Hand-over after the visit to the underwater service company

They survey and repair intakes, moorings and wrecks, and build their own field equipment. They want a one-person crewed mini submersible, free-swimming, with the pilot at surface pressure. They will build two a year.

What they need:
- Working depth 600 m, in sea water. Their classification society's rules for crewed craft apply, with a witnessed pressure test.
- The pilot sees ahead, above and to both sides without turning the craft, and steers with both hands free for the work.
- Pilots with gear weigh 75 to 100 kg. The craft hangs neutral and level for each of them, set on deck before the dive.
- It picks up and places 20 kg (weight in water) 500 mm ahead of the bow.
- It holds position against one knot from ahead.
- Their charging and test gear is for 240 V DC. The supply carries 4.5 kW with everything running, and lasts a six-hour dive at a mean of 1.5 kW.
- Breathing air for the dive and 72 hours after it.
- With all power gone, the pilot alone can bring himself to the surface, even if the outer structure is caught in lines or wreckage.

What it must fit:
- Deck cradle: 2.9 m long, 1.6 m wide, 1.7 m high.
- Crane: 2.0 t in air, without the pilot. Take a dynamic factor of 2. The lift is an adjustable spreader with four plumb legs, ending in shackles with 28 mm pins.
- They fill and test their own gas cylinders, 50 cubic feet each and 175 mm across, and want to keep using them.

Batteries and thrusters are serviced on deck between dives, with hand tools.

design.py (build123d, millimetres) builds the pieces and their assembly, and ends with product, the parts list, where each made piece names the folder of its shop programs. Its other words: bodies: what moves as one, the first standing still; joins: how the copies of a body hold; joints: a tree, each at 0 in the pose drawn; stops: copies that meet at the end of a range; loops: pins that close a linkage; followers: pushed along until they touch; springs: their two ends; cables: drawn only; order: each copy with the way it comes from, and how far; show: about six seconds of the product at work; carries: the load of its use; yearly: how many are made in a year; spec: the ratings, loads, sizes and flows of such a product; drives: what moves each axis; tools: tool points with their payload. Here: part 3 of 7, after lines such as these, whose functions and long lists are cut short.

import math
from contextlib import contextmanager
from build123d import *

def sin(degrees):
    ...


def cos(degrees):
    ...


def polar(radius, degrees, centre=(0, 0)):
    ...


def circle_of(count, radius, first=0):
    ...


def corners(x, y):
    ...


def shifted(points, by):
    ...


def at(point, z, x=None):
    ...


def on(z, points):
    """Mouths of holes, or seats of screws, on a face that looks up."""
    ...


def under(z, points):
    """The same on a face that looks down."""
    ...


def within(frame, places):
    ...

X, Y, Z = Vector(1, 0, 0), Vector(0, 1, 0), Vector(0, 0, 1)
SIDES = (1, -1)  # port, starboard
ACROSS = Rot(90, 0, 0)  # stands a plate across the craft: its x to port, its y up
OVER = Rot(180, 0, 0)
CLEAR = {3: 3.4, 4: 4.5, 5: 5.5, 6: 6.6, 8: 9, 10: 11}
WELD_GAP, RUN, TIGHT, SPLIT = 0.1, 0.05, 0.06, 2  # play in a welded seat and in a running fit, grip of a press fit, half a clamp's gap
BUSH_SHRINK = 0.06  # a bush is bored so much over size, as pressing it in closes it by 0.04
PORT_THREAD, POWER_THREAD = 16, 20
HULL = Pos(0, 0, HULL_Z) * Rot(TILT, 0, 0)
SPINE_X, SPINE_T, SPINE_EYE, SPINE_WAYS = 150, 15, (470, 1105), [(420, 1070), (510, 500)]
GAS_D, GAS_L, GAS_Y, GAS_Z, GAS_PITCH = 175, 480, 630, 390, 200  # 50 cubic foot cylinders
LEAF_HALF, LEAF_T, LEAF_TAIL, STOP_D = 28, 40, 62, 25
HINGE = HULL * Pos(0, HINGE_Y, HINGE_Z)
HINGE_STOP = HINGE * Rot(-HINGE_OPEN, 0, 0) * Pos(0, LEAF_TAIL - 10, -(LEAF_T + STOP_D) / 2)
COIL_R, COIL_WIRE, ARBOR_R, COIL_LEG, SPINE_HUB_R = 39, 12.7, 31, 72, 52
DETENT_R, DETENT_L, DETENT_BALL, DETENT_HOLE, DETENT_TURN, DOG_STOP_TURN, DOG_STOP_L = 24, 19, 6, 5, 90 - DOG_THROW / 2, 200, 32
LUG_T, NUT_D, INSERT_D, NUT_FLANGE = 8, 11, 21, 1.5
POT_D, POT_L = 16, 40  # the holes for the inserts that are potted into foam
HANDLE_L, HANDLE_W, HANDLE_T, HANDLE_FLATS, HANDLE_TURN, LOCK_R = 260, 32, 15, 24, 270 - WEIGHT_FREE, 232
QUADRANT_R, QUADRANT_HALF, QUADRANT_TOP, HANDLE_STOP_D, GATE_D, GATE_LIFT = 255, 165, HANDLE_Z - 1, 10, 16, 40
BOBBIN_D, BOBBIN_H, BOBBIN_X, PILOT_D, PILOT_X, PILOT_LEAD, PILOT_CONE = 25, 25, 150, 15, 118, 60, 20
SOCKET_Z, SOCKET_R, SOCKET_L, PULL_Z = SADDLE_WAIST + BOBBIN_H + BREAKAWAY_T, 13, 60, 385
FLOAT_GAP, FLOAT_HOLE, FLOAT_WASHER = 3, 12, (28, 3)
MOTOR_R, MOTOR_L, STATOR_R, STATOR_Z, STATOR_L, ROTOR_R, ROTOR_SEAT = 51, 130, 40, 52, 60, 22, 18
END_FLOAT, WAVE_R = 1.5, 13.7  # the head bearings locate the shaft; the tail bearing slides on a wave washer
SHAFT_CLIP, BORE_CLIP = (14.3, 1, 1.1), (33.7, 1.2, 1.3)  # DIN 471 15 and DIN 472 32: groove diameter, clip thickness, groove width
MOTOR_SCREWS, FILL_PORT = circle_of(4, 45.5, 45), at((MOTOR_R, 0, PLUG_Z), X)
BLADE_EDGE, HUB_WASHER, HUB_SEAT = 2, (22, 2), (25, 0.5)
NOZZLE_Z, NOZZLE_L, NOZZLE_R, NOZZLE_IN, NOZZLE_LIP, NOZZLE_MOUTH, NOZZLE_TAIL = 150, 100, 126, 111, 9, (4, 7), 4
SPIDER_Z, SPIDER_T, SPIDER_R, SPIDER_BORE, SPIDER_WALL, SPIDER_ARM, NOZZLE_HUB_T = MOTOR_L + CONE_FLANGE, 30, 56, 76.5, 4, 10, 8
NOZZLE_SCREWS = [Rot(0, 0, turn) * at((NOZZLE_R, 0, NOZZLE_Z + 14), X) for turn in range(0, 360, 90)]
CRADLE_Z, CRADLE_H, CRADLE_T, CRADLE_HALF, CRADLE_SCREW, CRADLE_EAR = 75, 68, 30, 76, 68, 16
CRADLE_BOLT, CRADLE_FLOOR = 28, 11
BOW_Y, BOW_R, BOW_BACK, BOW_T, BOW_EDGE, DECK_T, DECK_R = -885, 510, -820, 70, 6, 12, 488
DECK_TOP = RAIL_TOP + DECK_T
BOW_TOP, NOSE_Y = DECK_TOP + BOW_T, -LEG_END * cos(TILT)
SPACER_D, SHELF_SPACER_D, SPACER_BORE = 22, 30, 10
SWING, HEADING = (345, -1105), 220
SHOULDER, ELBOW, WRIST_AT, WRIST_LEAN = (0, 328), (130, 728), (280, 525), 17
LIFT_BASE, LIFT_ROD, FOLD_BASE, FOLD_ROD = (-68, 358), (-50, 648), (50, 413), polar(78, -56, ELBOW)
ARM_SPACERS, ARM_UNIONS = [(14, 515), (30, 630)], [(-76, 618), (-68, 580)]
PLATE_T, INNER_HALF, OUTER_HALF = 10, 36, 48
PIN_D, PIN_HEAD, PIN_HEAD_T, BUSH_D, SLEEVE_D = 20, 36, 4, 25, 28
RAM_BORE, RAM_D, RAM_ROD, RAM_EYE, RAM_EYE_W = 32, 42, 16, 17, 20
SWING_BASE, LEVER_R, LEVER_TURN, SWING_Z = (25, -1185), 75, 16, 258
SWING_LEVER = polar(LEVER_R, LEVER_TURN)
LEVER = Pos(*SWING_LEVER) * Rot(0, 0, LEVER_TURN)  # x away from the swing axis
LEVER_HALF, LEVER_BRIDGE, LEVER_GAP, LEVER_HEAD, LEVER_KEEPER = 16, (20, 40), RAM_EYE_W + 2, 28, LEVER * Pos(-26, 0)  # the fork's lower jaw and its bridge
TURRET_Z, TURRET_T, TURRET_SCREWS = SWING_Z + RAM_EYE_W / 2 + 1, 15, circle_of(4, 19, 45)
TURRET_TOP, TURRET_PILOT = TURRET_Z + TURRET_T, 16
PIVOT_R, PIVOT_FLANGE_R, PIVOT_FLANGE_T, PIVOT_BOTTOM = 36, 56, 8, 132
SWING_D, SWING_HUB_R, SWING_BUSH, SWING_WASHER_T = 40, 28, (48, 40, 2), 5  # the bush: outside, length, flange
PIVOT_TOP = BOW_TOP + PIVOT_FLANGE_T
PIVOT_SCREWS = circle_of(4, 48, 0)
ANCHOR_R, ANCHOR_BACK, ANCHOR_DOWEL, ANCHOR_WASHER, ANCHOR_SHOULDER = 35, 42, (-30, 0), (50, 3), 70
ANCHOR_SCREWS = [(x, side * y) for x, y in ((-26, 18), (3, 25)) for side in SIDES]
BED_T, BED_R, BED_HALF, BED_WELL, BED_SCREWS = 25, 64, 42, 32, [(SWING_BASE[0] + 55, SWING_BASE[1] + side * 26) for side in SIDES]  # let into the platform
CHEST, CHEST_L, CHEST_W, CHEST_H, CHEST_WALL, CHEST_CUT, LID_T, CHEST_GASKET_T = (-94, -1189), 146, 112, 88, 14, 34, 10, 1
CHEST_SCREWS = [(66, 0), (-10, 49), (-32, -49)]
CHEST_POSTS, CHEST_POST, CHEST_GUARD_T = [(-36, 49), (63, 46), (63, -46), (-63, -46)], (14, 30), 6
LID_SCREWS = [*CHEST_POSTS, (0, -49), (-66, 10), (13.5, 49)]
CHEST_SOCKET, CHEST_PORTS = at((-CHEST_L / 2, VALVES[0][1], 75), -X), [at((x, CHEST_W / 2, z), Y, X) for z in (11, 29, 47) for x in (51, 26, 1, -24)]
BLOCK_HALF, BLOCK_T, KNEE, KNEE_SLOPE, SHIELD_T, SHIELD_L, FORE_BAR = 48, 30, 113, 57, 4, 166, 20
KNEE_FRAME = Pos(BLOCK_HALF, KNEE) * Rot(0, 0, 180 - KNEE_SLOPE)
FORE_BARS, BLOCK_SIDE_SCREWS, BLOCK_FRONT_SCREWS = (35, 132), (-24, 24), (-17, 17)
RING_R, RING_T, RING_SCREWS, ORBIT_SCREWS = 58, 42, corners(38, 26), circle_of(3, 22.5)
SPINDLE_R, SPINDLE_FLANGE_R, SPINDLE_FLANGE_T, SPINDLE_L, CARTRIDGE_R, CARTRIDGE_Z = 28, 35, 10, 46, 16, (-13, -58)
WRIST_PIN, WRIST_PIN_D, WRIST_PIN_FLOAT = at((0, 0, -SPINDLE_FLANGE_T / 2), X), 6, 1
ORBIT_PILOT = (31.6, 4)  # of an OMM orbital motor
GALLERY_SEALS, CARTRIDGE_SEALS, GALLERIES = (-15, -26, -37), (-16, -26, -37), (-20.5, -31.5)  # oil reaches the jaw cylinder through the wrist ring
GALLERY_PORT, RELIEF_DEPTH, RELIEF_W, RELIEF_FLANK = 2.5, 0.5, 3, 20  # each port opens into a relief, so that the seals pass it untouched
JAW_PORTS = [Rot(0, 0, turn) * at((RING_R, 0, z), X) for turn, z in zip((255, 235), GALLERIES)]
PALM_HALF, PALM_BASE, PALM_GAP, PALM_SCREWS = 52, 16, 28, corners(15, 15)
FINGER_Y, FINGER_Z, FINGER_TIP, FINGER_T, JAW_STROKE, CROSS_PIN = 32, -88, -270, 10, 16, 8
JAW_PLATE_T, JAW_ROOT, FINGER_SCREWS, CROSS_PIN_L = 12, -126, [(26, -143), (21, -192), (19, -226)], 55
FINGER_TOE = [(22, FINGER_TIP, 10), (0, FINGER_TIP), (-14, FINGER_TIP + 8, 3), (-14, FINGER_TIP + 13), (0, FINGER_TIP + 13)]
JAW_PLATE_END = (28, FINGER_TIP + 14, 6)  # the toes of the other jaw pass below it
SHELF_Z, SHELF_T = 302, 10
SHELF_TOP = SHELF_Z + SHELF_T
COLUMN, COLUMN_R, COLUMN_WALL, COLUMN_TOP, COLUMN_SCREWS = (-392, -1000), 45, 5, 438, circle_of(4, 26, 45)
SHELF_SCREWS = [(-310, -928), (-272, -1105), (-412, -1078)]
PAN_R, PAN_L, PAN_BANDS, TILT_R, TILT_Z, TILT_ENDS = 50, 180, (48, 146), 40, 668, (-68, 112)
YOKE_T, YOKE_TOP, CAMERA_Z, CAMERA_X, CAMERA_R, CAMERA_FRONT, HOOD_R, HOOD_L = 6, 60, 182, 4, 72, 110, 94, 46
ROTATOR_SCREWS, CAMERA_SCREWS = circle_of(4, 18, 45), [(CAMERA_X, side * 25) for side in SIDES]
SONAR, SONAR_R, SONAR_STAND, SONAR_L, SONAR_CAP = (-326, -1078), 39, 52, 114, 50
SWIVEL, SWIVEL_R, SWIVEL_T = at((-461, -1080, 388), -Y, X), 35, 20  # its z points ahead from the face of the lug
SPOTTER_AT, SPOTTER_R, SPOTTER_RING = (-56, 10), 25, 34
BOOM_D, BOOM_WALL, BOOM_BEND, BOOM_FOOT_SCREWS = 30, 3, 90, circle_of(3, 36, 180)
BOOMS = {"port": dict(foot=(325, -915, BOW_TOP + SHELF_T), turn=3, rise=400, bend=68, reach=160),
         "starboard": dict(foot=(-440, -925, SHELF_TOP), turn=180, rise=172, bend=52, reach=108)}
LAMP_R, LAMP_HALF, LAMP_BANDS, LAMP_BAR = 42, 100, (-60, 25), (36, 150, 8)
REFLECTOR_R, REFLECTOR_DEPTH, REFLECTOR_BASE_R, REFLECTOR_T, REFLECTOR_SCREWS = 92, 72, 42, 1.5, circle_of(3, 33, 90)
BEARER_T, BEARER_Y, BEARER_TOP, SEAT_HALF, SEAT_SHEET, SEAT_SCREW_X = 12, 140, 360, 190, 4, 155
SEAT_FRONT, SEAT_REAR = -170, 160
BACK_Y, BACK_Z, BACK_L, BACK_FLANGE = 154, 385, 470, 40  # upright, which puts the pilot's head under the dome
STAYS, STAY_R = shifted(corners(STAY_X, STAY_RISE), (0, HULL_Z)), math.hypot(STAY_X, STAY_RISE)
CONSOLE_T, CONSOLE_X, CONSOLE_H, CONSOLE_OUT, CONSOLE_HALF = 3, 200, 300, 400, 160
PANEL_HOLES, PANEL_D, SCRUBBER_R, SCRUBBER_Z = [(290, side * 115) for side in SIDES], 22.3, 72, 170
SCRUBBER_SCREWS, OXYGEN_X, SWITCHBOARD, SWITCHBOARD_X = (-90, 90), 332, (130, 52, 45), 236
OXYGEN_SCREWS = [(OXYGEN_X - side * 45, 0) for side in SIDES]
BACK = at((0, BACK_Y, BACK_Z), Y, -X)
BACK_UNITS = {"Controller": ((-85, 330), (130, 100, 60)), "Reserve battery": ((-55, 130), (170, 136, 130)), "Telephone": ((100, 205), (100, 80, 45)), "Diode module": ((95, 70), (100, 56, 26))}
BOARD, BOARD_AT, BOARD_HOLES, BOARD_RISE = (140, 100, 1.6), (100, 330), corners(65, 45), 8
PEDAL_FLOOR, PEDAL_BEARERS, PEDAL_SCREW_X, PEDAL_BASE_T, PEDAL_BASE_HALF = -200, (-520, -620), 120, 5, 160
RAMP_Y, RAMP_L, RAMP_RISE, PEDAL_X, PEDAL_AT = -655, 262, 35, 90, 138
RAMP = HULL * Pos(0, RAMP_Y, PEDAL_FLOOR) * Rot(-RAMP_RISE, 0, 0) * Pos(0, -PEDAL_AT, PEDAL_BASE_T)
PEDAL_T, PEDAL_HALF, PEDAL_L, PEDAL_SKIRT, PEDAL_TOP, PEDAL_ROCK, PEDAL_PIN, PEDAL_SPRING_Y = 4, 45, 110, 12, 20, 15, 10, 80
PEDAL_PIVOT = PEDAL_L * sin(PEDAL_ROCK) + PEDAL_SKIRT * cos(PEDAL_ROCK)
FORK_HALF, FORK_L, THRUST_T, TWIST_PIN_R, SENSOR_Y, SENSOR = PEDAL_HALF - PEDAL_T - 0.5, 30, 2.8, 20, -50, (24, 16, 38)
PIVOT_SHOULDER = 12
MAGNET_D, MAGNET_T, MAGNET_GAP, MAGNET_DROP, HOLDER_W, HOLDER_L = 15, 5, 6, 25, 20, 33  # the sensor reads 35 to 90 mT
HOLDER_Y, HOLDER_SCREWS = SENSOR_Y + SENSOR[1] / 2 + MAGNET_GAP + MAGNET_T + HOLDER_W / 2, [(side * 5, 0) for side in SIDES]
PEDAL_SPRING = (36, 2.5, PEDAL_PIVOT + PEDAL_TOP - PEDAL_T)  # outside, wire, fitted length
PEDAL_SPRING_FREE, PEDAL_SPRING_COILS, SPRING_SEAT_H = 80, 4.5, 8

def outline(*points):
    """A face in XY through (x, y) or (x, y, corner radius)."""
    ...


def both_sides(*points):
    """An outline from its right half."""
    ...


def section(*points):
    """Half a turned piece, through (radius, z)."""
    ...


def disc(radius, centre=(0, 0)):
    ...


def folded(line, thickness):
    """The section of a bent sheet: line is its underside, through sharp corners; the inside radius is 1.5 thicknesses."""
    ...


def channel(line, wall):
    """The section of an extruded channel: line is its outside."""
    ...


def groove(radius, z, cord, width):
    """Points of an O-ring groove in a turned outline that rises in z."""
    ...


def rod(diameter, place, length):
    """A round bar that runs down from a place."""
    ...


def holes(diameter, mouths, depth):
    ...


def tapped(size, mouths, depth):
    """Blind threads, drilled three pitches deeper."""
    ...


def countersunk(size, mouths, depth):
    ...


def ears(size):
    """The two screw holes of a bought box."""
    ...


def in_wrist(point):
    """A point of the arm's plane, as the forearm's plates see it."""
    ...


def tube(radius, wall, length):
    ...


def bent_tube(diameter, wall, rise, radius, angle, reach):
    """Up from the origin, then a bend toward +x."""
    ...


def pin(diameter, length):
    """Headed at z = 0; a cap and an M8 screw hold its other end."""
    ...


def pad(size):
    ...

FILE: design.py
def make_nozzle():
    end = NOZZLE_Z + NOZZLE_L
    with BuildPart() as p:
        revolve(section((NOZZLE_IN, NOZZLE_Z + NOZZLE_MOUTH[1]), (NOZZLE_IN + NOZZLE_MOUTH[0], NOZZLE_Z), (NOZZLE_R, NOZZLE_Z, NOZZLE_LIP), (NOZZLE_R, NOZZLE_Z + NOZZLE_L / 2, 250), (NOZZLE_IN + NOZZLE_TAIL, end), (NOZZLE_IN, end)), Axis.Z)
        countersunk(4, NOZZLE_SCREWS, NOZZLE_R - NOZZLE_IN + 1)
    return p.part


def make_nozzle_spider():
    """Its four arms carry the nozzle; the screws of the motor cone hold its cup."""
    with BuildPart() as p:
        with BuildSketch(Plane.XY.offset(SPIDER_Z)) as plan:
            Circle(SPIDER_R)
            with PolarLocations(0, 2, angular_range=180):
                Rectangle(2 * NOZZLE_R, SPIDER_ARM)
            fillet([vertex for vertex in plan.vertices() if abs(math.hypot(vertex.X, vertex.Y) - SPIDER_R) < 1], 10)
            Circle(NOZZLE_IN - RUN, mode=Mode.INTERSECT)
        extrude(amount=SPIDER_T)
        holes(2 * (SPIDER_R - SPIDER_WALL), on(SPIDER_Z + SPIDER_T, [(0, 0)]), SPIDER_T - NOZZLE_HUB_T)
        holes(SPIDER_BORE, on(SPIDER_Z + NOZZLE_HUB_T, [(0, 0)]), NOZZLE_HUB_T)
        holes(CLEAR[5], on(SPIDER_Z + NOZZLE_HUB_T, MOTOR_SCREWS), NOZZLE_HUB_T)
        tapped(4, [seat * Pos(0, 0, NOZZLE_IN - RUN - NOZZLE_R) for seat in NOZZLE_SCREWS], 12)
    return p.part


CRADLE_SCREWS = [at((side * CRADLE_SCREW, SPLIT + CRADLE_EAR, 0), Y) for side in SIDES]
CRADLE_BOLTS = [at((side * CRADLE_BOLT, CRADLE_FLOOR - CRADLE_H, 0), Y) for side in SIDES]


def make_thruster_cradle():
    with BuildPart() as p:
        with BuildSketch():
            add(both_sides((CRADLE_HALF, -SPLIT), (CRADLE_HALF, -CRADLE_H, 4)))
            Circle(MOTOR_R, mode=Mode.SUBTRACT)
        extrude(amount=CRADLE_T / 2, both=True)
        tapped(8, [at((side * CRADLE_SCREW, -SPLIT, 0), Y) for side in SIDES], 20)
        holes(CLEAR[8], CRADLE_BOLTS, CRADLE_FLOOR)
        holes(15, [seat * Pos(0, 0, 22) for seat in CRADLE_BOLTS], 22)
    return p.part


def make_thruster_clamp():
    with BuildPart() as p:
        with BuildSketch():
            add(both_sides((CRADLE_HALF, SPLIT), (CRADLE_HALF, SPLIT + CRADLE_EAR), (MOTOR_R + 5, SPLIT + CRADLE_EAR, 5.5), (MOTOR_R + 5, MOTOR_R + 9, 35)))
            Circle(MOTOR_R, mode=Mode.SUBTRACT)
        extrude(amount=CRADLE_T / 2, both=True)
        holes(CLEAR[8], CRADLE_SCREWS, CRADLE_EAR)
    return p.part


# ---- Arm
def bed_outline(gap=0):
    (x, y), back, half, r = SWING_BASE, ANCHOR_BACK + 2 + gap, BED_HALF + gap, BED_R + gap
    return (disc(r, SWING) + outline((x - back, y - half, 10), (x + 75, y - half, 100), polar(r, -77, SWING), polar(r, 106, SWING), (x - back, y + half, 10))).face()


def make_arm_bed():
    """It carries both the swing bearing and the anchor, so the cylinder's 11 kN stays in metal."""
    with BuildPart() as p:
        extrude(bed_outline(), BED_T)
        holes(2 * PIVOT_R + 0.1, on(BED_T, [SWING]), BED_T)
        holes(BED_WELL, on(BED_T, [SWING_BASE]), BED_T)
        holes(CLEAR[8], on(BED_T, shifted(PIVOT_SCREWS, SWING) + shifted(ANCHOR_SCREWS, SWING_BASE)), BED_T)
        holes(12, on(BED_T, shifted([ANCHOR_DOWEL], SWING_BASE)), BED_T)
        countersunk(8, on(BED_T, BED_SCREWS), BED_T)
    return p.part


def make_bed_spacer():
    return tube(SPACER_D / 2, (SPACER_D - SPACER_BORE) / 2, BOW_T - BED_T)


def make_swing_housing():
    """It floods through the hole in its side, and its bushes run in water."""
    top, seat, deep = PIVOT_TOP, SWING_BUSH[0] / 2, SWING_BUSH[1] + 2
    with BuildPart() as p:
        revolve(section((seat + 0.5, PIVOT_BOTTOM), (PIVOT_R - 1, PIVOT_BOTTOM), (PIVOT_R, PIVOT_BOTTOM + 1), (PIVOT_R, BOW_TOP), (PIVOT_FLANGE_R, BOW_TOP), (PIVOT_FLANGE_R, top - 1), (PIVOT_FLANGE_R - 1, top),
                        (seat + 0.5, top), (seat, top - 1), (seat, top - deep), (seat - 2, top - deep), (seat - 2, PIVOT_BOTTOM + deep), (seat, PIVOT_BOTTOM + deep), (seat, PIVOT_BOTTOM + 1)), Axis.Z)
        holes(CLEAR[8], on(top, PIVOT_SCREWS), PIVOT_FLANGE_T)
        holes(6, [Rot(0, 0, 45) * at((PIVOT_R, 0, (top + PIVOT_BOTTOM) / 2), X)], PIVOT_R - seat + 3)
    return p.part


def bush(bore, outside, length, flange_r, flange_t):
    inner, r = (bore + BUSH_SHRINK) / 2, (outside + TIGHT) / 2
    with BuildPart() as p:
        revolve(section((inner, -length), (r - 0.4, -length), (r, 1 - length), (r, 0), (flange_r, 0), (flange_r, flange_t), (inner + 0.5, flange_t), (inner, flange_t - 0.5)), Axis.Z)
    return p.part


def make_swing_bush():
    """The upper one carries 17 kN, or 11 MPa, when the cylinder stalls."""
    outside, length, flange = SWING_BUSH
    return bush(SWING_D, outside, length, SWING_HUB_R, flange)


SWING_END = PIVOT_BOTTOM - SWING_BUSH[2] - 0.2


def make_swing_shaft():
    r, hub, spigot = (SWING_D - RUN) / 2, PIVOT_TOP + SWING_BUSH[2], (TURRET_PILOT - RUN) / 2
    with BuildPart() as p:
        revolve(section((0, SWING_END), (r - 1, SWING_END), (r, SWING_END + 1), (r, hub), (SWING_HUB_R, hub), (SWING_HUB_R, TURRET_Z), (spigot, TURRET_Z), (spigot, TURRET_Z + 5), (spigot - 0.5, TURRET_Z + 6), (0, TURRET_Z + 6)), Axis.Z)
        tapped(8, on(TURRET_Z, TURRET_SCREWS), 17)
        tapped(8, [Pos(0, 0, SWING_END) * OVER], 18)
    return p.part


def make_swing_washer():
    return tube(SWING_HUB_R, SWING_HUB_R - CLEAR[8] / 2, SWING_WASHER_T)


def make_turret_plate():
    half = OUTER_HALF + 8
    lobe = [(*tuple((LEVER * Pos(x, y)).position)[:2], radius) for x, y, radius in ((22, -20, 20), (22, LEVER_BRIDGE[1] + 4, 10), (-LEVER_HALF - 8, LEVER_BRIDGE[1] + 4, 5))]
    with BuildPart() as p:
        extrude(outline((-96, -half, 4), (48, -half, 10), *lobe, (25, half), (-96, half, 4)), TURRET_T)
        holes(TURRET_PILOT, [Pos(0, 0, TURRET_T)], TURRET_T)
        holes(PIN_D, on(TURRET_T, [SWING_LEVER]), TURRET_T)
        holes(LEVER_HEAD + 1, on(TURRET_T, [SWING_LEVER]), PIN_HEAD_T)
        holes(8, [LEVER_KEEPER * Pos(0, 0, TURRET_T)], TURRET_T)
        countersunk(8, on(TURRET_T, TURRET_SCREWS), TURRET_T)
    return p.part


def make_lever_bridge():
    return pad((2 * LEVER_HALF, LEVER_BRIDGE[1] - LEVER_BRIDGE[0], LEVER_GAP))


def make_lever_jaw():
    """It is reamed in line with the turret plate, and puts the lever pin in double shear."""
    with BuildPart() as p:
        extrude(both_sides((LEVER_HALF, -LEVER_HALF - 2, LEVER_HALF - 1), (LEVER_HALF, LEVER_BRIDGE[1] + 4, 3)), PLATE_T)
        holes(PIN_D, [Pos(0, 0, PLATE_T)], PLATE_T)
    return p.part

def make_turret_cheek():
    with BuildPart() as p:
        extrude(outline((34, TURRET_TOP), (34, SHOULDER[1] + 26, 32), (LIFT_BASE[0] - 20, LIFT_BASE[1] + 92, 20), (LIFT_BASE[0] - 26, TURRET_TOP)), PLATE_T / 2, both=True)
        holes(PIN_D, on(PLATE_T / 2, [SHOULDER, LIFT_BASE]), PLATE_T)
    return p.part


def make_lever_pin():
    """It hangs by its head in the turret plate, under the rim of a cap. At 11.3 kN it bends with 120 MPa and bears on plate and jaw with 30."""
    r, end = (PIN_D - RUN) / 2, PIN_HEAD_T - TURRET_T - LEVER_GAP - PLATE_T
    with BuildPart() as p:
        revolve(section((0, end), (r - 1, end), (r, end + 1), (r, 0), (LEVER_HEAD / 2, 0), (LEVER_HEAD / 2, PIN_HEAD_T - 0.1), (0, PIN_HEAD_T - 0.1)), Axis.Z)
    return p.part


def make_swing_anchor():
    with BuildPart() as p:
        extrude(disc(ANCHOR_R, (ANCHOR_R - ANCHOR_BACK, 0)), 2 * INNER_HALF)
        with Locations((-RAM_EYE - 3, 0, SWING_Z - BOW_TOP)):
            Box(2 * ANCHOR_R, 3 * ANCHOR_R, RAM_EYE_W + 1, align=(Align.MIN, Align.CENTER, Align.CENTER), mode=Mode.SUBTRACT)
        holes(PIN_D, [Pos(0, 0, 2 * INNER_HALF)], 2 * INNER_HALF)
        tapped(8, under(0, ANCHOR_SCREWS[:2]), 18)
        holes(8, under(0, ANCHOR_SCREWS[2:]), SWING_Z - BOW_TOP)
        holes(12, under(0, [ANCHOR_DOWEL]), 18)
    return p.part


def make_upper_arm_plate():
    with BuildPart() as p:
        with BuildSketch():
            add(outline(polar(31, 180, SHOULDER), polar(31, -40, SHOULDER), (FOLD_BASE[0] + 22, FOLD_BASE[1] - 8, 24), (108, 545), polar(34, -15, ELBOW), ELBOW, (ELBOW[0] - 30, ELBOW[1] - 4),
                        (40, 722, 30), (-112, 668, 36), (-80, 450, 30), (-36, 402, 30)))
            add([disc(32, SHOULDER), disc(35, ELBOW)])
        extrude(amount=PLATE_T / 2, both=True)
        holes(BUSH_D, on(PLATE_T / 2, [SHOULDER, ELBOW]), PLATE_T)
        holes(PIN_D, on(PLATE_T / 2, [LIFT_ROD, FOLD_BASE]), PLATE_T)
        holes(CLEAR[8], on(PLATE_T / 2, ARM_SPACERS), PLATE_T)
        holes(10, on(PLATE_T / 2, ARM_UNIONS), PLATE_T)
        holes(24, on(PLATE_T / 2, [(-20, 462), (40, 572), (74, 668)]), PLATE_T)
    return p.part


def make_arm_spacer():
    half = INNER_HALF - PLATE_T
    with BuildPart() as p:
        Cylinder(12.5, 2 * half)
        tapped(8, [Pos(0, 0, half), Pos(0, 0, -half) * OVER], 16)
    return p.part


def make_arm_bush():
    return bush(PIN_D, BUSH_D, PLATE_T, 17, OUTER_HALF - PLATE_T - INNER_HALF - 0.1)


def make_long_pin():
    """Of strain-hardened bar with a proof stress of at least 350 MPa."""
    return pin(PIN_D, 2 * OUTER_HALF)


def make_short_pin():
    return pin(PIN_D, 2 * INNER_HALF)


def sleeve(half):
    """Centres a cylinder's eye between two plates."""
    return tube(SLEEVE_D / 2, (SLEEVE_D - PIN_D) / 2 - RUN, half - PLATE_T - RAM_EYE_W / 2 - 0.2)


def make_long_sleeve():
    return sleeve(OUTER_HALF)


def make_short_sleeve():
    return sleeve(INNER_HALF)


FORE_HALF = OUTER_HALF - PLATE_T
FORE_BAR_PLACES = [KNEE_FRAME * Pos(along, FORE_BAR / 2) for along in FORE_BARS]


def make_forearm_plate():
    elbow, tip = in_wrist(ELBOW), (KNEE_FRAME * Pos(SHIELD_L + 8, 0)).position
    with BuildPart() as p:
        with BuildSketch():
            add(outline((-BLOCK_HALF, 2), (BLOCK_HALF, 2), (BLOCK_HALF, KNEE, 2 * SHIELD_T), (tip.X, tip.Y), elbow, polar(40, 205, elbow), (-BLOCK_HALF, 70, 120)))
            add(disc(42, elbow))
        extrude(amount=PLATE_T / 2, both=True)
        holes(PIN_D, on(PLATE_T / 2, [elbow, in_wrist(FOLD_ROD)]), PLATE_T)
        holes(CLEAR[8], on(PLATE_T / 2, [(x, BLOCK_T / 2) for x in BLOCK_SIDE_SCREWS]) + within(Pos(0, 0, PLATE_T / 2), FORE_BAR_PLACES), PLATE_T)
        holes(40, on(PLATE_T / 2, [(0, 80)]), PLATE_T)  # for the motor's hoses
    return p.part


def make_forearm_bar():
    with BuildPart() as p:
        Box(FORE_BAR, FORE_BAR, 2 * FORE_HALF)
        tapped(8, [Pos(0, 0, FORE_HALF), Pos(0, 0, -FORE_HALF) * OVER], 16)
        holes(8, [at((0, -FORE_BAR / 2, 0), -Y)], FORE_BAR)
    return p.part


SHIELD_LINE = [polar(SHIELD_L, 180 - KNEE_SLOPE, (BLOCK_HALF, KNEE)), (BLOCK_HALF, KNEE), (BLOCK_HALF, 2)]
SHIELD_TOP_SCREWS = [ACROSS * place * at((0, -FORE_BAR / 2 - SHIELD_T, 0), -Y) for place in FORE_BAR_PLACES]
SHIELD_FRONT_SCREWS = [at((BLOCK_HALF + SHIELD_T, y, BLOCK_T / 2), X) for y in BLOCK_FRONT_SCREWS]


def make_forearm_shield():
    with BuildPart() as p:
        extrude(folded(SHIELD_LINE, SHIELD_T), OUTER_HALF, both=True)
        holes(CLEAR[8], SHIELD_TOP_SCREWS + SHIELD_FRONT_SCREWS, SHIELD_T)
        holes(44, [at((BLOCK_HALF + SHIELD_T, 0, 58), X)], SHIELD_T)
    return p.part


def make_wrist_block():
    with BuildPart() as p:
        extrude(both_sides((BLOCK_HALF, -FORE_HALF), (BLOCK_HALF, FORE_HALF)), BLOCK_T)
        holes(18, [Pos(0, 0, BLOCK_T)], BLOCK_T)
        holes(ORBIT_PILOT[0], [Pos(0, 0, BLOCK_T)], ORBIT_PILOT[1])
        holes(CLEAR[6], on(BLOCK_T, RING_SCREWS + ORBIT_SCREWS), BLOCK_T)
        holes(11, under(0, ORBIT_SCREWS), 7)
        tapped(8, [at((x, side * FORE_HALF, BLOCK_T / 2), side * Y) for x in BLOCK_SIDE_SCREWS for side in SIDES], 12)
        tapped(8, within(Pos(-SHIELD_T, 0, 0), SHIELD_FRONT_SCREWS), 14)
    return p.part


def reliefs(radius):
    """Points of the reliefs in a bore's outline that falls in z."""
    half, run = RELIEF_W / 2, RELIEF_DEPTH * cos(RELIEF_FLANK) / sin(RELIEF_FLANK)
    return [point for z in GALLERIES for point in ((radius, z + half + run), (radius + RELIEF_DEPTH, z + half), (radius + RELIEF_DEPTH, z - half), (radius, z - half - run))]


def make_wrist_ring():
    recess, deep = SPINDLE_FLANGE_R + 0.3, SPINDLE_FLANGE_T + 0.1
    with BuildPart() as p:
        revolve(section((SPINDLE_R, -RING_T), (RING_R - 1, -RING_T), (RING_R, 1 - RING_T), (RING_R, -1), (RING_R - 1, 0), (recess, 0), (recess, -deep), (SPINDLE_R + 0.6, -deep), (SPINDLE_R, -deep - 1.6), *reliefs(SPINDLE_R)), Axis.Z)
        tapped(6, on(0, RING_SCREWS), 14)
        tapped(5, JAW_PORTS, 10)
        holes(GALLERY_PORT, JAW_PORTS, RING_R - SPINDLE_R + 1)
    return p.part


def make_wrist_spindle():
    r = SPINDLE_R - RUN / 2
    grooves = sorted([(z, 2, 2.5) for z in GALLERY_SEALS] + [(z, 1.5, 3) for z in GALLERIES])
    with BuildPart() as p:
        revolve(section((CARTRIDGE_R, 1.5 - SPINDLE_L), (CARTRIDGE_R + 0.6, -SPINDLE_L), (r - 0.6, -SPINDLE_L), (r, 1.2 - SPINDLE_L), *[point for one in grooves for point in groove(r, *one)], (r, -SPINDLE_FLANGE_T), (SPINDLE_FLANGE_R, -SPINDLE_FLANGE_T),
                        (SPINDLE_FLANGE_R, -0.1), (8, -0.1), (8, CARTRIDGE_Z[0]), (CARTRIDGE_R, CARTRIDGE_Z[0]), *reliefs(CARTRIDGE_R)), Axis.Z)
        holes(WRIST_PIN_D, [WRIST_PIN * Pos(0, 0, SPINDLE_FLANGE_R)], 2 * SPINDLE_FLANGE_R)
        holes(GALLERY_PORT, [at((0, r, z), Y) for z in GALLERIES], r - CARTRIDGE_R + 1)
        tapped(5, under(-SPINDLE_L, PALM_SCREWS), 12)
    return p.part


def make_palm():
    base, end = -SPINDLE_L - PALM_BASE, FINGER_Z - 22
    with BuildPart() as p:
        extrude(Plane.YZ * both_sides((PALM_HALF, -SPINDLE_L), (PALM_HALF, end, 20)), INNER_HALF, both=True)
        with Locations((0, 0, base)):
            Box(2 * PALM_GAP, 3 * PALM_HALF, 100, align=(Align.CENTER, Align.CENTER, Align.MAX), mode=Mode.SUBTRACT)
        holes(2 * CARTRIDGE_R + 0.2, [Pos(0, 0, -SPINDLE_L)], -SPINDLE_L - CARTRIDGE_Z[1])
        holes(22, [Pos(0, 0, -SPINDLE_L)], PALM_BASE)
        holes(CLEAR[5], on(-SPINDLE_L, PALM_SCREWS), PALM_BASE)
        holes(PIN_D, [at((INNER_HALF, side * FINGER_Y, FINGER_Z), X) for side in SIDES], 2 * INNER_HALF)
        holes(CLEAR[8], [at((INNER_HALF, 0, FINGER_Z + JAW_STROKE / 2), X)], 2 * INNER_HALF)  # the cross pin goes in here
    return p.part


def finger_outline(*end):
    """end: the points below its teeth."""
    teeth = [(3.5 * (k % 2), FINGER_TIP + 7 * k) for k in range(2, 11)]
    return outline(*teeth, (4, -165, 60), (13, FINGER_Z - 20, 12), (-15, FINGER_Z - 3, 10), (-13, FINGER_Z + 22, 11), (FINGER_Y + 20, FINGER_Z + 19, 18), (50, -150, 200), (35, -240, 60), *end)


def make_finger():
    """Its toe closes under the load, beside the toes of the other jaw."""
    with BuildPart() as p:
        with BuildSketch():
            add(finger_outline(*FINGER_TOE))
            with Locations((0, FINGER_Z + JAW_STROKE / 2)):
                SlotCenterToCenter(4, CROSS_PIN + 0.25, rotation=-math.degrees(math.atan2(JAW_STROKE / 2, FINGER_Y)), mode=Mode.SUBTRACT)
        extrude(amount=FINGER_T / 2, both=True)
        holes(PIN_D, on(FINGER_T / 2, [(FINGER_Y, FINGER_Z)]), FINGER_T)
        holes(CLEAR[8], on(FINGER_T / 2, FINGER_SCREWS), FINGER_T)
    return p.part


def make_jaw_plate():
    """Three of them and two fingers are bolted into one solid jaw."""
    with BuildPart() as p:
        extrude(finger_outline(JAW_PLATE_END), JAW_PLATE_T)
        split(bisect_by=Plane.XZ.offset(-JAW_ROOT))
        holes(CLEAR[8], on(JAW_PLATE_T, FINGER_SCREWS), JAW_PLATE_T)
    return p.part


def chest_outline(inset, radius):
    x, y, cut = CHEST_L / 2 - inset, CHEST_W / 2 - inset, CHEST_CUT - 0.6 * inset
    return outline((x, y, radius), (cut - x, y, radius), (-x, y - cut, radius), (-x, -y, radius), (x, -y, radius))


def make_valve_chest():
    """A frame between its lid, below, and the valve manifold; it is full of oil at sea pressure."""
    with BuildPart() as p:
        extrude(chest_outline(0, 10) - chest_outline(CHEST_WALL, 10), CHEST_H)
        tapped(6, on(CHEST_H, LID_SCREWS) + under(0, LID_SCREWS + CHEST_SCREWS), 18)
        holes(PORT_THREAD, [CHEST_SOCKET], CHEST_WALL + 1)
    return p.part


def make_chest_post():
    return tube(CHEST_POST[0] / 2, (CHEST_POST[0] - CLEAR[6]) / 2, CHEST_POST[1])


def make_chest_guard():
    """On its four posts it keeps what the arm lets fall off the valve manifold."""
    with BuildPart() as p:
        with BuildSketch():
            for a, b in [*zip(CHEST_POSTS, CHEST_POSTS[1:] + CHEST_POSTS[:1]), CHEST_POSTS[::2]]:
                SlotArc(Edge.make_line(a, b), CHEST_POST[0])
            with Locations(*CHEST_POSTS):
                Circle(CHEST_POST[0] / 2 + 3)
        extrude(amount=CHEST_GUARD_T)
        holes(CLEAR[6], on(CHEST_GUARD_T, CHEST_POSTS), CHEST_GUARD_T)
    return p.part


def make_chest_lid():
    with BuildPart() as p:
        extrude(chest_outline(0, 10), LID_T)
        countersunk(6, under(0, LID_SCREWS), LID_T)
        holes(CLEAR[6], on(LID_T, CHEST_SCREWS), LID_T)
    return p.part


def make_chest_gasket():
    with BuildPart() as p:
        extrude(chest_outline(0, 10) - chest_outline(CHEST_WALL + 1, 10), CHEST_GASKET_T)
        holes(CLEAR[6], on(CHEST_GASKET_T, LID_SCREWS + CHEST_SCREWS), CHEST_GASKET_T)
    return p.part


# ---- Camera column and lamps
SPOTTER_LOCK = at((SPOTTER_AT[0], SPOTTER_AT[1] - SPOTTER_RING, SWIVEL_T / 2), -Y)


def make_spotter_bracket():
    """The lever clamps it on its lug at the angle wanted; a set screw holds the camera in its ring."""
    with BuildPart() as p:
        with BuildSketch():
            add([disc(SWIVEL_R + 8), disc(SPOTTER_RING + 8, SPOTTER_AT)])
            offset(amount=-8)
        extrude(amount=SWIVEL_T)
        holes(2 * SPOTTER_R + 0.5, on(SWIVEL_T, [SPOTTER_AT]), SWIVEL_T)
        holes(CLEAR[8], on(SWIVEL_T, [(0, 0)]), SWIVEL_T)
        holes(6, [SPOTTER_LOCK], SPOTTER_RING - SPOTTER_R + 1)
    return p.part


def make_spotter_lug():
    with BuildPart() as p:
        extrude(both_sides((22, SHELF_TOP - SWIVEL.position.Z), (22, 22, 20)), -SHELF_T, dir=Z)
        holes(CLEAR[8], [Pos()], SHELF_T)
    return p.part


def make_shelf():
    with BuildPart() as p:
        extrude(outline((-248, -1126, 20), (-290, -1040, 40), (-288, -898, 25), (-466, -898, 15), (-466, -1010, 40), (-492, -1062, 15), (-492, -1096, 12), (-340, -1118, 30)), SHELF_T)
        holes(2 * COLUMN_R - 18, on(SHELF_T, [COLUMN]), SHELF_T)
        holes(CLEAR[8], on(SHELF_T, SHELF_SCREWS + [SONAR]), SHELF_T)
        holes(12, on(SHELF_T, [BOOMS["starboard"]["foot"][:2]]), SHELF_T)  # the boom floods
    return p.part


def make_shelf_spacer():
    return tube(SHELF_SPACER_D / 2, (SHELF_SPACER_D - SPACER_BORE) / 2, SHELF_Z - DECK_TOP)


def make_boom_spacer():
    return tube(SPACER_D / 2, (SPACER_D - SPACER_BORE) / 2, BOW_T)


def make_sonar_stand():
    return tube(25, 25 - CLEAR[8] / 2, SONAR_STAND)


def make_column():
    return tube(COLUMN_R, COLUMN_WALL, COLUMN_TOP - SHELF_T - SHELF_TOP)


def make_column_cap():
    with BuildPart() as p:
        extrude(disc(PAN_R + 2), SHELF_T)
        holes(CLEAR[6], on(SHELF_T, COLUMN_SCREWS), SHELF_T)
    return p.part


YOKE_LINE = [(-62, YOKE_TOP - YOKE_T), (TILT_ENDS[1] + 10, YOKE_TOP - YOKE_T), (TILT_ENDS[1] + 10, -36)]
YOKE_SCREWS = [at((TILT_ENDS[1] + 10 + YOKE_T, y, z), X) for y, z in ROTATOR_SCREWS]


def make_camera_yoke():
    with BuildPart() as p:
        extrude(folded(YOKE_LINE, YOKE_T), 42, both=True)
        fillet(p.edges().filter_by(Axis.X).group_by(Axis.Z)[0], 25)
        holes(CLEAR[6], YOKE_SCREWS, YOKE_T)
        holes(CLEAR[8], on(YOKE_TOP, CAMERA_SCREWS), YOKE_T)
    return p.part


HOOD_SCREWS = [at((*polar(HOOD_R, turn), 9), (*polar(1, turn), 0)) for turn in (30, 150, 270)]


def make_camera_hood():
    with BuildPart() as p:
        revolve(section((CAMERA_R + 0.2, 0), (HOOD_R - 2, 0), (HOOD_R, 2), (HOOD_R, HOOD_L - 2), (HOOD_R - 2, HOOD_L), (CAMERA_R + 6, HOOD_L), (CAMERA_R + 0.2, 22)), Axis.Z)
        holes(6, HOOD_SCREWS, HOOD_R - CAMERA_R + 1)
    return p.part


REFLECTOR_LINE = [(25, 0), (REFLECTOR_BASE_R + 2, 0), (REFLECTOR_R, REFLECTOR_DEPTH)]


def make_reflector():
    with BuildPart() as p:
        revolve(folded(REFLECTOR_LINE, REFLECTOR_T), Axis.Z)
        holes(CLEAR[4], on(REFLECTOR_T, REFLECTOR_SCREWS), REFLECTOR_T)
    return p.part


def boom(rise, bend, reach, **_):
    return bent_tube(BOOM_D, BOOM_WALL, rise, BOOM_BEND, bend, reach)


def make_port_boom():
    return boom(**BOOMS["port"])


def make_starboard_boom():
    return boom(**BOOMS["starboard"])


def make_boom_foot():
    with BuildPart() as p:
        extrude(disc(50), SHELF_T)
        holes(CLEAR[8], on(SHELF_T, BOOM_FOOT_SCREWS), SHELF_T)
        holes(12, [Pos(0, 0, SHELF_T)], SHELF_T)
    return p.part


def make_lamp_bar():
    with BuildPart() as p:
        with BuildSketch():
            RectangleRounded(*LAMP_BAR[:2], 4)
        extrude(amount=LAMP_BAR[2])
    return p.part


# ---- Cabin outfit
SEAT_SCREWS = corners(SEAT_SCREW_X, BEARER_Y)
CONSOLE_LINE = [(SEAT_SCREW_X - 20, 0), (CONSOLE_X + CONSOLE_T, 0), (CONSOLE_X + CONSOLE_T, CONSOLE_H), (CONSOLE_OUT, CONSOLE_H)]
BACK_LINE = [(-SEAT_HALF, BACK_FLANGE), (-SEAT_HALF, -SEAT_SHEET), (SEAT_HALF, -SEAT_SHEET), (SEAT_HALF, BACK_FLANGE)]
BACK_PLACE = BACK * Pos(0, BACK_L / 2, 0)
STAY_SCREWS = [at((x, BACK_Y - SEAT_SHEET, z), -Y) for x, z in STAYS]
PEDAL_BASE_LINE = [(-PEDAL_BEARERS[0] - 20, 0), (-RAMP_Y, 0), polar(RAMP_L, RAMP_RISE, (-RAMP_Y, 0))]
PEDAL_BASE_PLACE = HULL * Pos(0, 0, PEDAL_FLOOR) * Rot(0, 0, -90)
PEDAL_BASE_SCREWS = [(-y, side * PEDAL_SCREW_X) for y in PEDAL_BEARERS for side in SIDES]
PEDALS = [RAMP * Pos(side * PEDAL_X, 0, 0) for side in SIDES]
PEDAL_PEGS = [(0, side * PEDAL_SPRING_Y) for side in SIDES]
PEDAL_LINE = [(PEDAL_HALF, -PEDAL_SKIRT), (PEDAL_HALF, PEDAL_TOP), (-PEDAL_HALF, PEDAL_TOP), (-PEDAL_HALF, -PEDAL_SKIRT)]
FORK_LINE = [(-FORK_HALF, PEDAL_PIVOT + 8.5), (-FORK_HALF, THRUST_T), (FORK_HALF, THRUST_T), (FORK_HALF, PEDAL_PIVOT + 8.5)]


def make_seat_pan():
    with BuildPart() as p:
        extrude(both_sides((SEAT_HALF, SEAT_FRONT, 30), (SEAT_HALF, SEAT_REAR, 10)), SEAT_SHEET)
        holes(CLEAR[6], on(SEAT_SHEET, SEAT_SCREWS), SEAT_SHEET)
    return p.part


def make_seat_back():
    """A channel on four stays; a pilot who braces with 700 N puts 40 MPa into it."""
    rear = BACK_PLACE.inverse() * BACK
    with BuildPart() as p:
        extrude(folded(BACK_LINE, SEAT_SHEET), BACK_L / 2, both=True)
        holes(CLEAR[6], within(BACK_PLACE.inverse(), STAY_SCREWS), SEAT_SHEET)
        holes(5, within(rear, on(0, [ear for place, size in BACK_UNITS.values() for ear in shifted(ears(size), place)])), SEAT_SHEET)
        holes(4.2, within(rear, on(0, shifted(BOARD_HOLES, BOARD_AT))), SEAT_SHEET)
    return p.part


def make_console():
    with BuildPart() as p:
        extrude(folded(CONSOLE_LINE, CONSOLE_T), CONSOLE_HALF, both=True)
        holes(CLEAR[6], on(CONSOLE_T, [(SEAT_SCREW_X, side * BEARER_Y) for side in SIDES]) + on(CONSOLE_H + CONSOLE_T, OXYGEN_SCREWS), CONSOLE_T)
        holes(CLEAR[8], [at((CONSOLE_X, y, SCRUBBER_Z), -X) for y in SCRUBBER_SCREWS], CONSOLE_T)
        holes(PANEL_D, on(CONSOLE_H + CONSOLE_T, PANEL_HOLES), CONSOLE_T)
        holes(5, on(CONSOLE_H + CONSOLE_T, [(SWITCHBOARD_X, y) for y, _ in ears(SWITCHBOARD)]), CONSOLE_T)
    return p.part


def make_pedal_base():
    with BuildPart() as p:
        extrude(folded(PEDAL_BASE_LINE, PEDAL_BASE_T), PEDAL_BASE_HALF, both=True)
        holes(CLEAR[6], on(PEDAL_BASE_T, PEDAL_BASE_SCREWS), PEDAL_BASE_T)
        for pedal in within(PEDAL_BASE_PLACE.inverse(), PEDALS):
            holes(10, [pedal], PEDAL_BASE_T)
            holes(CLEAR[6], within(pedal, on(0, PEDAL_PEGS)), PEDAL_BASE_T)
            holes(5, within(pedal, on(0, shifted(ears(SENSOR), (0, SENSOR_Y)))), PEDAL_BASE_T)
        holes(6, [pedal * Pos(0, TWIST_PIN_R, 0)], PEDAL_BASE_T)
    return p.part


def make_pedal_fork():
    with BuildPart() as p:
        extrude(folded(FORK_LINE, PEDAL_T), FORK_L, both=True)
        with BuildSketch():
            SlotArc(Edge.make_circle(TWIST_PIN_R, start_angle=90 - PEDAL_ROCK + 0.4, end_angle=90 + PEDAL_ROCK - 0.4), 6.3)
        extrude(amount=THRUST_T + PEDAL_T, mode=Mode.SUBTRACT)
        chamfer(p.edges().filter_by(Axis.X).group_by(Axis.Z)[-1], 21)
        holes(10.1, [Pos(0, 0, THRUST_T + PEDAL_T)], PEDAL_T)
        holes(PEDAL_PIN + 0.1, [at((FORK_HALF, 0, PEDAL_PIVOT), X)], 2 * FORK_HALF)
    return p.part


def make_pedal():
    with BuildPart() as p:
        extrude(channel(PEDAL_LINE, PEDAL_T), PEDAL_L, both=True)
        holes(PEDAL_PIN + 0.1, [at((PEDAL_HALF, 0, 0), X)], 2 * PEDAL_HALF)
        holes(CLEAR[6], on(PEDAL_TOP, PEDAL_PEGS), PEDAL_T)
        holes(CLEAR[4], on(PEDAL_TOP, shifted(HOLDER_SCREWS, (0, HOLDER_Y))), PEDAL_T)
    return p.part


def make_magnet_holder():
    """It hangs from the pedal and carries the magnet across the face of the sensor."""
    with BuildPart() as p:
        Box(HOLDER_W, HOLDER_W, HOLDER_L, align=(Align.CENTER, Align.CENTER, Align.MAX))
        tapped(4, on(0, HOLDER_SCREWS), 10)
    return p.part


def make_pedal_pin():
    r, end = (PEDAL_PIN - RUN) / 2, -2 * PEDAL_HALF - 0.2
    with BuildPart() as p:
        revolve(section((0, end - 4), (r - 0.5, end - 4), (r, end - 3.5), (r, end - 1.1), (4, end - 1.1), (4, end), (r, end), (r, 0), (8, 0), (8, 2.5), (7.5, 3), (0, 3)), Axis.Z)
    return p.part


def make_thrust_washer():
    return tube(15, 9.8, THRUST_T)


def make_pedal_spring():
    """So stocky that it is stiff sideways, with 0.77 N/mm: the pair centres the twisted pedal with 2.6 N m at its stop."""
    return tube(PEDAL_SPRING[0] / 2, *PEDAL_SPRING[1:])


def make_spring_seat():
    r = PEDAL_SPRING[0] / 2 - PEDAL_SPRING[1] - 0.2
    with BuildPart() as p:
        revolve(section((0, 0), (r, 0), (r, SPRING_SEAT_H - 3), (r - 2, SPRING_SEAT_H), (0, SPRING_SEAT_H)), Axis.Z)
        holes(6, [Pos(0, 0, SPRING_SEAT_H)], SPRING_SEAT_H)
    return p.part


def make_interface_board():
    with BuildPart() as p:
        with BuildSketch():
            Rectangle(*BOARD[:2])
        extrude(amount=BOARD[2])
        holes(3.2, on(BOARD[2], BOARD_HOLES), BOARD[2])
    return p.part


# ---- Bought parts, drawn to their outer sizes
CAP_HEAD = {3: 5.5, 4: 7, 5: 8.5, 6: 10, 8: 13, 10: 16, 16: 24}
NUT = {5: (8, 6.2), 6: (10, 7.2), 8: (13, 9.2)}
BEARINGS = {6001: (12, 28, 8), 6002: (15, 32, 9)}
PLUG_L, PLUG_STEM, FLANGE_T, WASHER_T = 48, 12, 5, 1.6
BLOW_L, ADAPTER_L, NIPPLE_L, STOP_VALVE_L, ANODE_R, ANODE_WEB, SOCKET_STEM = 60, 26, 16, 48, 35, 6, 10


def bought_section(*points):
    cut = []
    for before, point, after in zip(points[-1:] + points, points, points[1:] + points[:1]):
        corner, small = Vector(point[:2]), len(point) == 3 and point[2] < 5
        cut += [tuple(corner + (Vector(other[:2]) - corner).normalized() * 0.6 * point[2])[:2] for other in (before, after)] if small else [point]
    return section(*cut)


def turned(*points):
    with BuildPart() as p:
        revolve(bought_section(*points), Axis.Z)
    return p.part


def hexagon(flats, z=0):
    return Pos(0, 0, z) * outline(*circle_of(6, flats / 2 / cos(30)))


def screw(size, length, head, top, key):
    with BuildPart() as p:
        revolve(bought_section((0, -length), (size / 2, -length), *head, (0, top)), Axis.Z)
        extrude(hexagon(key, top), -0.4 * size, mode=Mode.SUBTRACT)
    return p.part


def make_cap_screw(size, length):
    return screw(size, length, [(size / 2, 0), (CAP_HEAD[size] / 2, 0), (CAP_HEAD[size] / 2, size)], size, 0.8 * size)


def make_button_screw(size, length):
    return screw(size, length, [(size / 2, 0), (0.875 * size, 0), (0.875 * size, 0.12 * size), (0.4 * size, 0.55 * size)], 0.55 * size, 0.6 * size)


def make_countersunk_screw(size, length):
    return screw(size, length, [(size / 2, -0.62 * size), (1.12 * size, 0)], 0, 0.6 * size)


def make_set_screw(size, length):
    return screw(size, length, [(size / 2, 0)], 0, 0.5 * size)


def make_shoulder_screw():
    return screw(8, PIVOT_SHOULDER + 13, [(4, -PIVOT_SHOULDER), (4.98, -PIVOT_SHOULDER), (4.98, 0), (8, 0), (8, 7)], 7, 5)


def make_anchor_screw():
    r = (PIN_D - RUN) / 2
    return screw(16, ANCHOR_SHOULDER + 22, [(8, -ANCHOR_SHOULDER), (r, -ANCHOR_SHOULDER), (r, 0), (15, 0), (15, 14)], 14, 10)


def make_anchor_washer():
    return tube(ANCHOR_WASHER[0] / 2, ANCHOR_WASHER[0] / 2 - 8.5, ANCHOR_WASHER[1])


def make_anchor_nut():
    return nut(16, 24, 14.8)


def nut(size, flats, height):
    with BuildPart() as p:
        extrude(hexagon(flats), height)
        holes(size, [Pos(0, 0, height)], height)
    return p.part


def make_lock_nut(size):
    return nut(size, *NUT[size])


def make_washer(size):
    return tube(size, size / 2 - 0.2, WASHER_T)


def make_float_washer():
    return tube(FLOAT_WASHER[0] / 2, (FLOAT_WASHER[0] - CLEAR[8]) / 2, FLOAT_WASHER[1])


def make_hub_washer():
    return tube(HUB_WASHER[0] / 2, (HUB_WASHER[0] - CLEAR[6]) / 2, HUB_WASHER[1])


def make_tie_rod(size, length):
    return turned((0, -length), (size / 2 - 0.6, -length), (size / 2, 0.6 - length), (size / 2, 0), (0, 0))


def make_panel_nut():
    return nut(22, 28, 5)


def make_dowel(diameter, length):
    return turned((0, 0), (diameter / 2 - 0.5, 0), (diameter / 2, 0.5), (diameter / 2, length - 0.5), (diameter / 2 - 0.5, length), (0, length))


def make_o_ring(bore, cord):
    return turned(*shifted(circle_of(8, cord / 2), ((bore + cord) / 2, 0)))


def ball_track(number, play=0):
    bore, outside, width = BEARINGS[number]
    r, low, high = bore / 2 + 0.16 * (outside - bore) + play, width / 2 - 1 + play, width / 2 + 1 - play
    return [(r, 0), (r, low), (r - 0.7, low), (r - 0.7, high), (r, high), (r, width)]


def make_inner_ring(number):
    bore, _, width = BEARINGS[number]
    return turned((bore / 2, width), (bore / 2, 0), *ball_track(number))


def make_outer_ring(number):
    _, outside, width = BEARINGS[number]
    return turned((outside / 2, width), (outside / 2, 0), *ball_track(number, RUN))


def make_lip_seal(bore, outside):
    return turned((bore / 2, 0), (outside / 2, 0), (outside / 2, 7), (outside / 2 - 1.5, 7), (outside / 2 - 1.5, 2), (bore / 2 + 1.5, 2), (bore / 2 + 1.5, 6), (bore / 2, 6))


def make_detent():
    return turned((0, -DETENT_L), (4.5, -DETENT_L), (5, 0.5 - DETENT_L), (5, -1), (4, 0), (DETENT_BALL / 2 + 0.02, 0), (DETENT_BALL / 2 + 0.02, -8), (0, -8))


def make_detent_ball():
    with BuildPart() as p:
        Sphere(DETENT_BALL / 2)
    return p.part


def make_e_clip():
    with BuildPart() as p:
        add(tube(8, 4, 1))
        Box(6.6, 9, 3, align=(Align.CENTER, Align.MIN, Align.CENTER), mode=Mode.SUBTRACT)
    return p.part


def circlip(inner, outer, thickness, opening):
    with BuildPart() as p:
        add(tube(outer, outer - inner, thickness))
        Box(opening, 2 * outer, 3 * thickness, align=(Align.CENTER, Align.MIN, Align.CENTER), mode=Mode.SUBTRACT)
    return p.part


def make_shaft_circlip():
    return circlip(SHAFT_CLIP[0] / 2, SHAFT_CLIP[0] / 2 + 2.2, SHAFT_CLIP[1], 2)


def make_bore_circlip():
    return circlip(BORE_CLIP[0] / 2 - 3.2, BORE_CLIP[0] / 2, BORE_CLIP[1], 7)


def make_wave_washer():
    return tube(WAVE_R, 2.7, END_FLOAT)


def make_stud(size, length):
    return turned((0, 0), (size / 2, 0), (size / 2, length), (0, length))


def make_standoff():
    return tube(2.1, 0.6, SEAT_SHEET + BOARD_RISE)


def make_magnet():
    return turned((0, 0), (MAGNET_D / 2, 0), (MAGNET_D / 2, MAGNET_T), (0, MAGNET_T))


def make_rivet_nut():
    return turned((0, -20), (NUT_D / 2, -20), (NUT_D / 2, 0), (8, 0), (8, NUT_FLANGE), (4, NUT_FLANGE), (4, -18), (0, -18))


def make_potted_insert():
    r = POT_D / 2 - 0.2
    return turned((0, 2 - POT_L), (r, 2 - POT_L), (r, 0), (11, 0), (11, NUT_FLANGE), (4, NUT_FLANGE), (4, -25), (0, -25))


def make_plunger():
    return turned((4.02, 1 - HANDLE_T), (8, 1 - HANDLE_T), (8, 0), (11, 0), (11, 22), (4.02, 22))


def make_plunger_pin():
    return turned((0, -HANDLE_T - 8), (3.5, -HANDLE_T - 8), (4, -HANDLE_T - 7), (4, 22), (10, 22), (9, 30), (15, 40, 3), (0, 42))


def make_latch_bolt():
    """Its bevel faces the rising lug."""
    tip = -HANDLE_T - 8
    with BuildPart() as p:
        add(make_plunger_pin())
        extrude(Plane.XZ * outline((4, tip - 1), (-5, tip + 8), (-5, tip - 1)), 5, both=True, mode=Mode.SUBTRACT)
    return p.part

def make_gate_pin():
    r = (HANDLE_STOP_D - RUN) / 2
    return turned((0, -BEARER_T - 6), (r - 1, -BEARER_T - 6), (r, -BEARER_T - 5), (r, 0), (GATE_D / 2, 0), (GATE_D / 2, 34), (13, 42, 3), (13, 50, 3), (0, 50))


def fitting(body, stem=PLUG_STEM, thread=PORT_THREAD, flats=22):
    """A part that screws into a port, with a hexagon under its body."""
    with BuildPart() as p:
        revolve(bought_section((0, -stem), (thread / 2, -stem), (thread / 2, 1), (body[0][0], 1), *body), Axis.Z)
        extrude(hexagon(flats), 7)
    return p.part


def make_connector():
    return fitting([(9, 10), (12.5, 10), (12.5, 32, 2), (8, 34), (6, PLUG_L), (0, PLUG_L)])


def make_power_connector():
    return fitting([(11, 10), (15, 10), (15, 32, 2), (10, 34), (8, PLUG_L), (0, PLUG_L)], PLUG_STEM, POWER_THREAD, 27)


def make_breakaway_socket():
    return fitting([(10, 7), (SOCKET_R, 7), (SOCKET_R, SOCKET_L), (10.5, SOCKET_L), (9.1, SOCKET_L - 3), (9.1, SOCKET_L - 30), (0, SOCKET_L - 30)], SOCKET_STEM)


def make_breakaway_plug():
    shoulder = PULL_Z - SOCKET_Z - SOCKET_L - 1
    return fitting([(10, 7), (SOCKET_R, 7), (SOCKET_R, shoulder), (9, shoulder), (9, shoulder + 26), (7.5, shoulder + 29), (0, shoulder + 29)])


def make_bobbin():
    with BuildPart() as p:
        revolve(bought_section((0, -16), (4, -16), (4, 0), (BOBBIN_D / 2, 0), (BOBBIN_D / 2, BOBBIN_H), (0, BOBBIN_H)), Axis.Z)
        holes(8, [Pos(0, 0, BOBBIN_H)], 10)
    return p.part


def make_port_plug():
    return fitting([(10, 1), (15, 1), (15, 4, 2), (0, 4)])


def make_cabin_vent():
    return fitting([(7, 10), (14, 10), (14, 16, 4), (0, 16)])


def make_check_valve():
    return fitting([(10, 7), (11, 7), (11, 36, 2), (0, 36)])


def make_oxygen_valve():
    return fitting([(10, 7), (11, 7), (11, 30), (4, 30), (4, STOP_VALVE_L - 10), (20, STOP_VALVE_L - 10, 3), (20, STOP_VALVE_L, 3), (0, STOP_VALVE_L)])


def make_depth_gauge():
    with BuildPart() as p:
        add(fitting([(10, 7), (10, 34), (31.5, 34, 3), (31.5, 60, 2), (28, 60), (28, 58), (0, 58)]))
        add([rod(6, at((20, 0, 20), X), 12), rod(18, at((26, 0, 20), X), 7)])
    return p.part


def make_depth_sensor():
    return fitting([(10, 7), (10, 40, 2), (0, 40)])


def make_hose_adapter():
    return fitting([(5, 9), (6.5, 9), (6.5, 20), (4.5, 21), (4.5, ADAPTER_L), (0, ADAPTER_L)], PLUG_STEM, 10, 14)


def make_hose_nipple():
    return fitting([(3.5, 7), (3.5, NIPPLE_L), (0, NIPPLE_L)], 7, 5, 8)


def make_hose_union():
    return fitting([(5, 12), (8, 12), (8, 26), (4.5, 28), (4.5, 44), (0, 44)], PLATE_T - 1, 10, 17)


def make_hull_valve():
    return fitting([(10, 20), (5, 22), (5, 28), (15, 28, 2), (15, 36, 2), (0, 36)])


def make_relief_valve():
    return fitting([(10, 7), (10, 24, 2), (0, 24)])


def make_solenoid_valve():
    return fitting([(10, 7), (17, 7, 2), (17, 50, 3), (5, 50), (5, BLOW_L), (0, BLOW_L)], 14)


def make_port_insert():
    return turned((8, NUT_FLANGE - 14), (INSERT_D / 2, NUT_FLANGE - 14), (INSERT_D / 2, 0), (13.5, 0), (13.5, NUT_FLANGE), (8, NUT_FLANGE))


def make_anode():
    return turned((4.5, 0), (ANODE_R, 0), (ANODE_R - 4, 22, 4), (11, 22), (11, ANODE_WEB), (4.5, ANODE_WEB))


def make_pinger():
    return fitting([(10, 7), (16.5, 7, 2), (16.5, 80, 4), (0, 80)], 14)


COMPASS_FACE = at((0, -25, 30), -Y)


def make_compass():
    with BuildPart() as p:
        extrude(Plane.XZ * outline((26, 0, 4), (26, 70, 24), (-32, 70, 24), (-32, 38, 10), (-50, 0, 4)), -COMPASS_FACE.position.Y, both=True)
        add(rod(PORT_THREAD, Pos(), 14))
    return p.part


def make_compass_cap():
    with BuildPart() as p:
        revolve(bought_section((0, 0), (25, 0), (25, 12, 3), (0, 12)), Axis.Z)
        extrude(hexagon(22, 12), 9)
    return p.part


def make_antenna():
    return fitting([(9, 10), (9, 30), (6.5, 34), (6.5, 160, 5), (0, 160)], 14)


def make_transducer():
    return fitting([(10, 7), (26, 7, 2), (26, 36, 10), (0, 36)], 14)


def make_compensator():
    return fitting([(10, 16), (28, 16, 3), (28, 150, 3), (20, 150), (20, 156), (0, 156)])


def make_beacon():
    with BuildPart() as p:
        add(fitting([(8, 28), (0, 28)], 14, 10, 20))
        revolve(at((-4, 0, 38), X) * bought_section((0, -38), (13, -38, 5), (13, -22), (19, -22, 3), (19, 12, 3), (12, 12), (12, 38, 4), (0, 38)), Axis((0, 0, 38), X))
    return p.part


def make_gas_cylinder():
    r, half = GAS_D / 2, GAS_L / 2
    return turned((0, 20 - half), (r - 12, 20 - half), (r, 35 - half), (r, half - 65), (r - 24, half - 22), (22, half), (22, half + 14), (14, half + 14), (14, half + 30), (22, half + 30, 3), (22, half + 48, 3), (0, half + 48))


GAS_HEAD_R, GAS_HEAD_Z = 22, GAS_L / 2 + 39
GAS_SENSOR = at((GAS_HEAD_R, 0, GAS_HEAD_Z), X)  # in the regulator's high-pressure port


def make_air_cylinder():
    with BuildPart() as p:
        add(make_gas_cylinder())
        holes(10, [GAS_SENSOR], PLUG_STEM + 1)
    return p.part


def make_air_sensor():
    return fitting([(6, 7), (9, 8), (9, 40, 2), (0, 40)], PLUG_STEM, 10, 14)


STOP_AT = (HINGE.inverse() * HINGE_STOP).position
COIL_LEG_TURN = math.degrees(math.atan2(STOP_AT.Z, STOP_AT.Y) - math.asin((STOP_D + COIL_WIRE) / 2 / STOP_AT.length))
COIL_END = SPINE_X - SPINE_T / 2 - 1
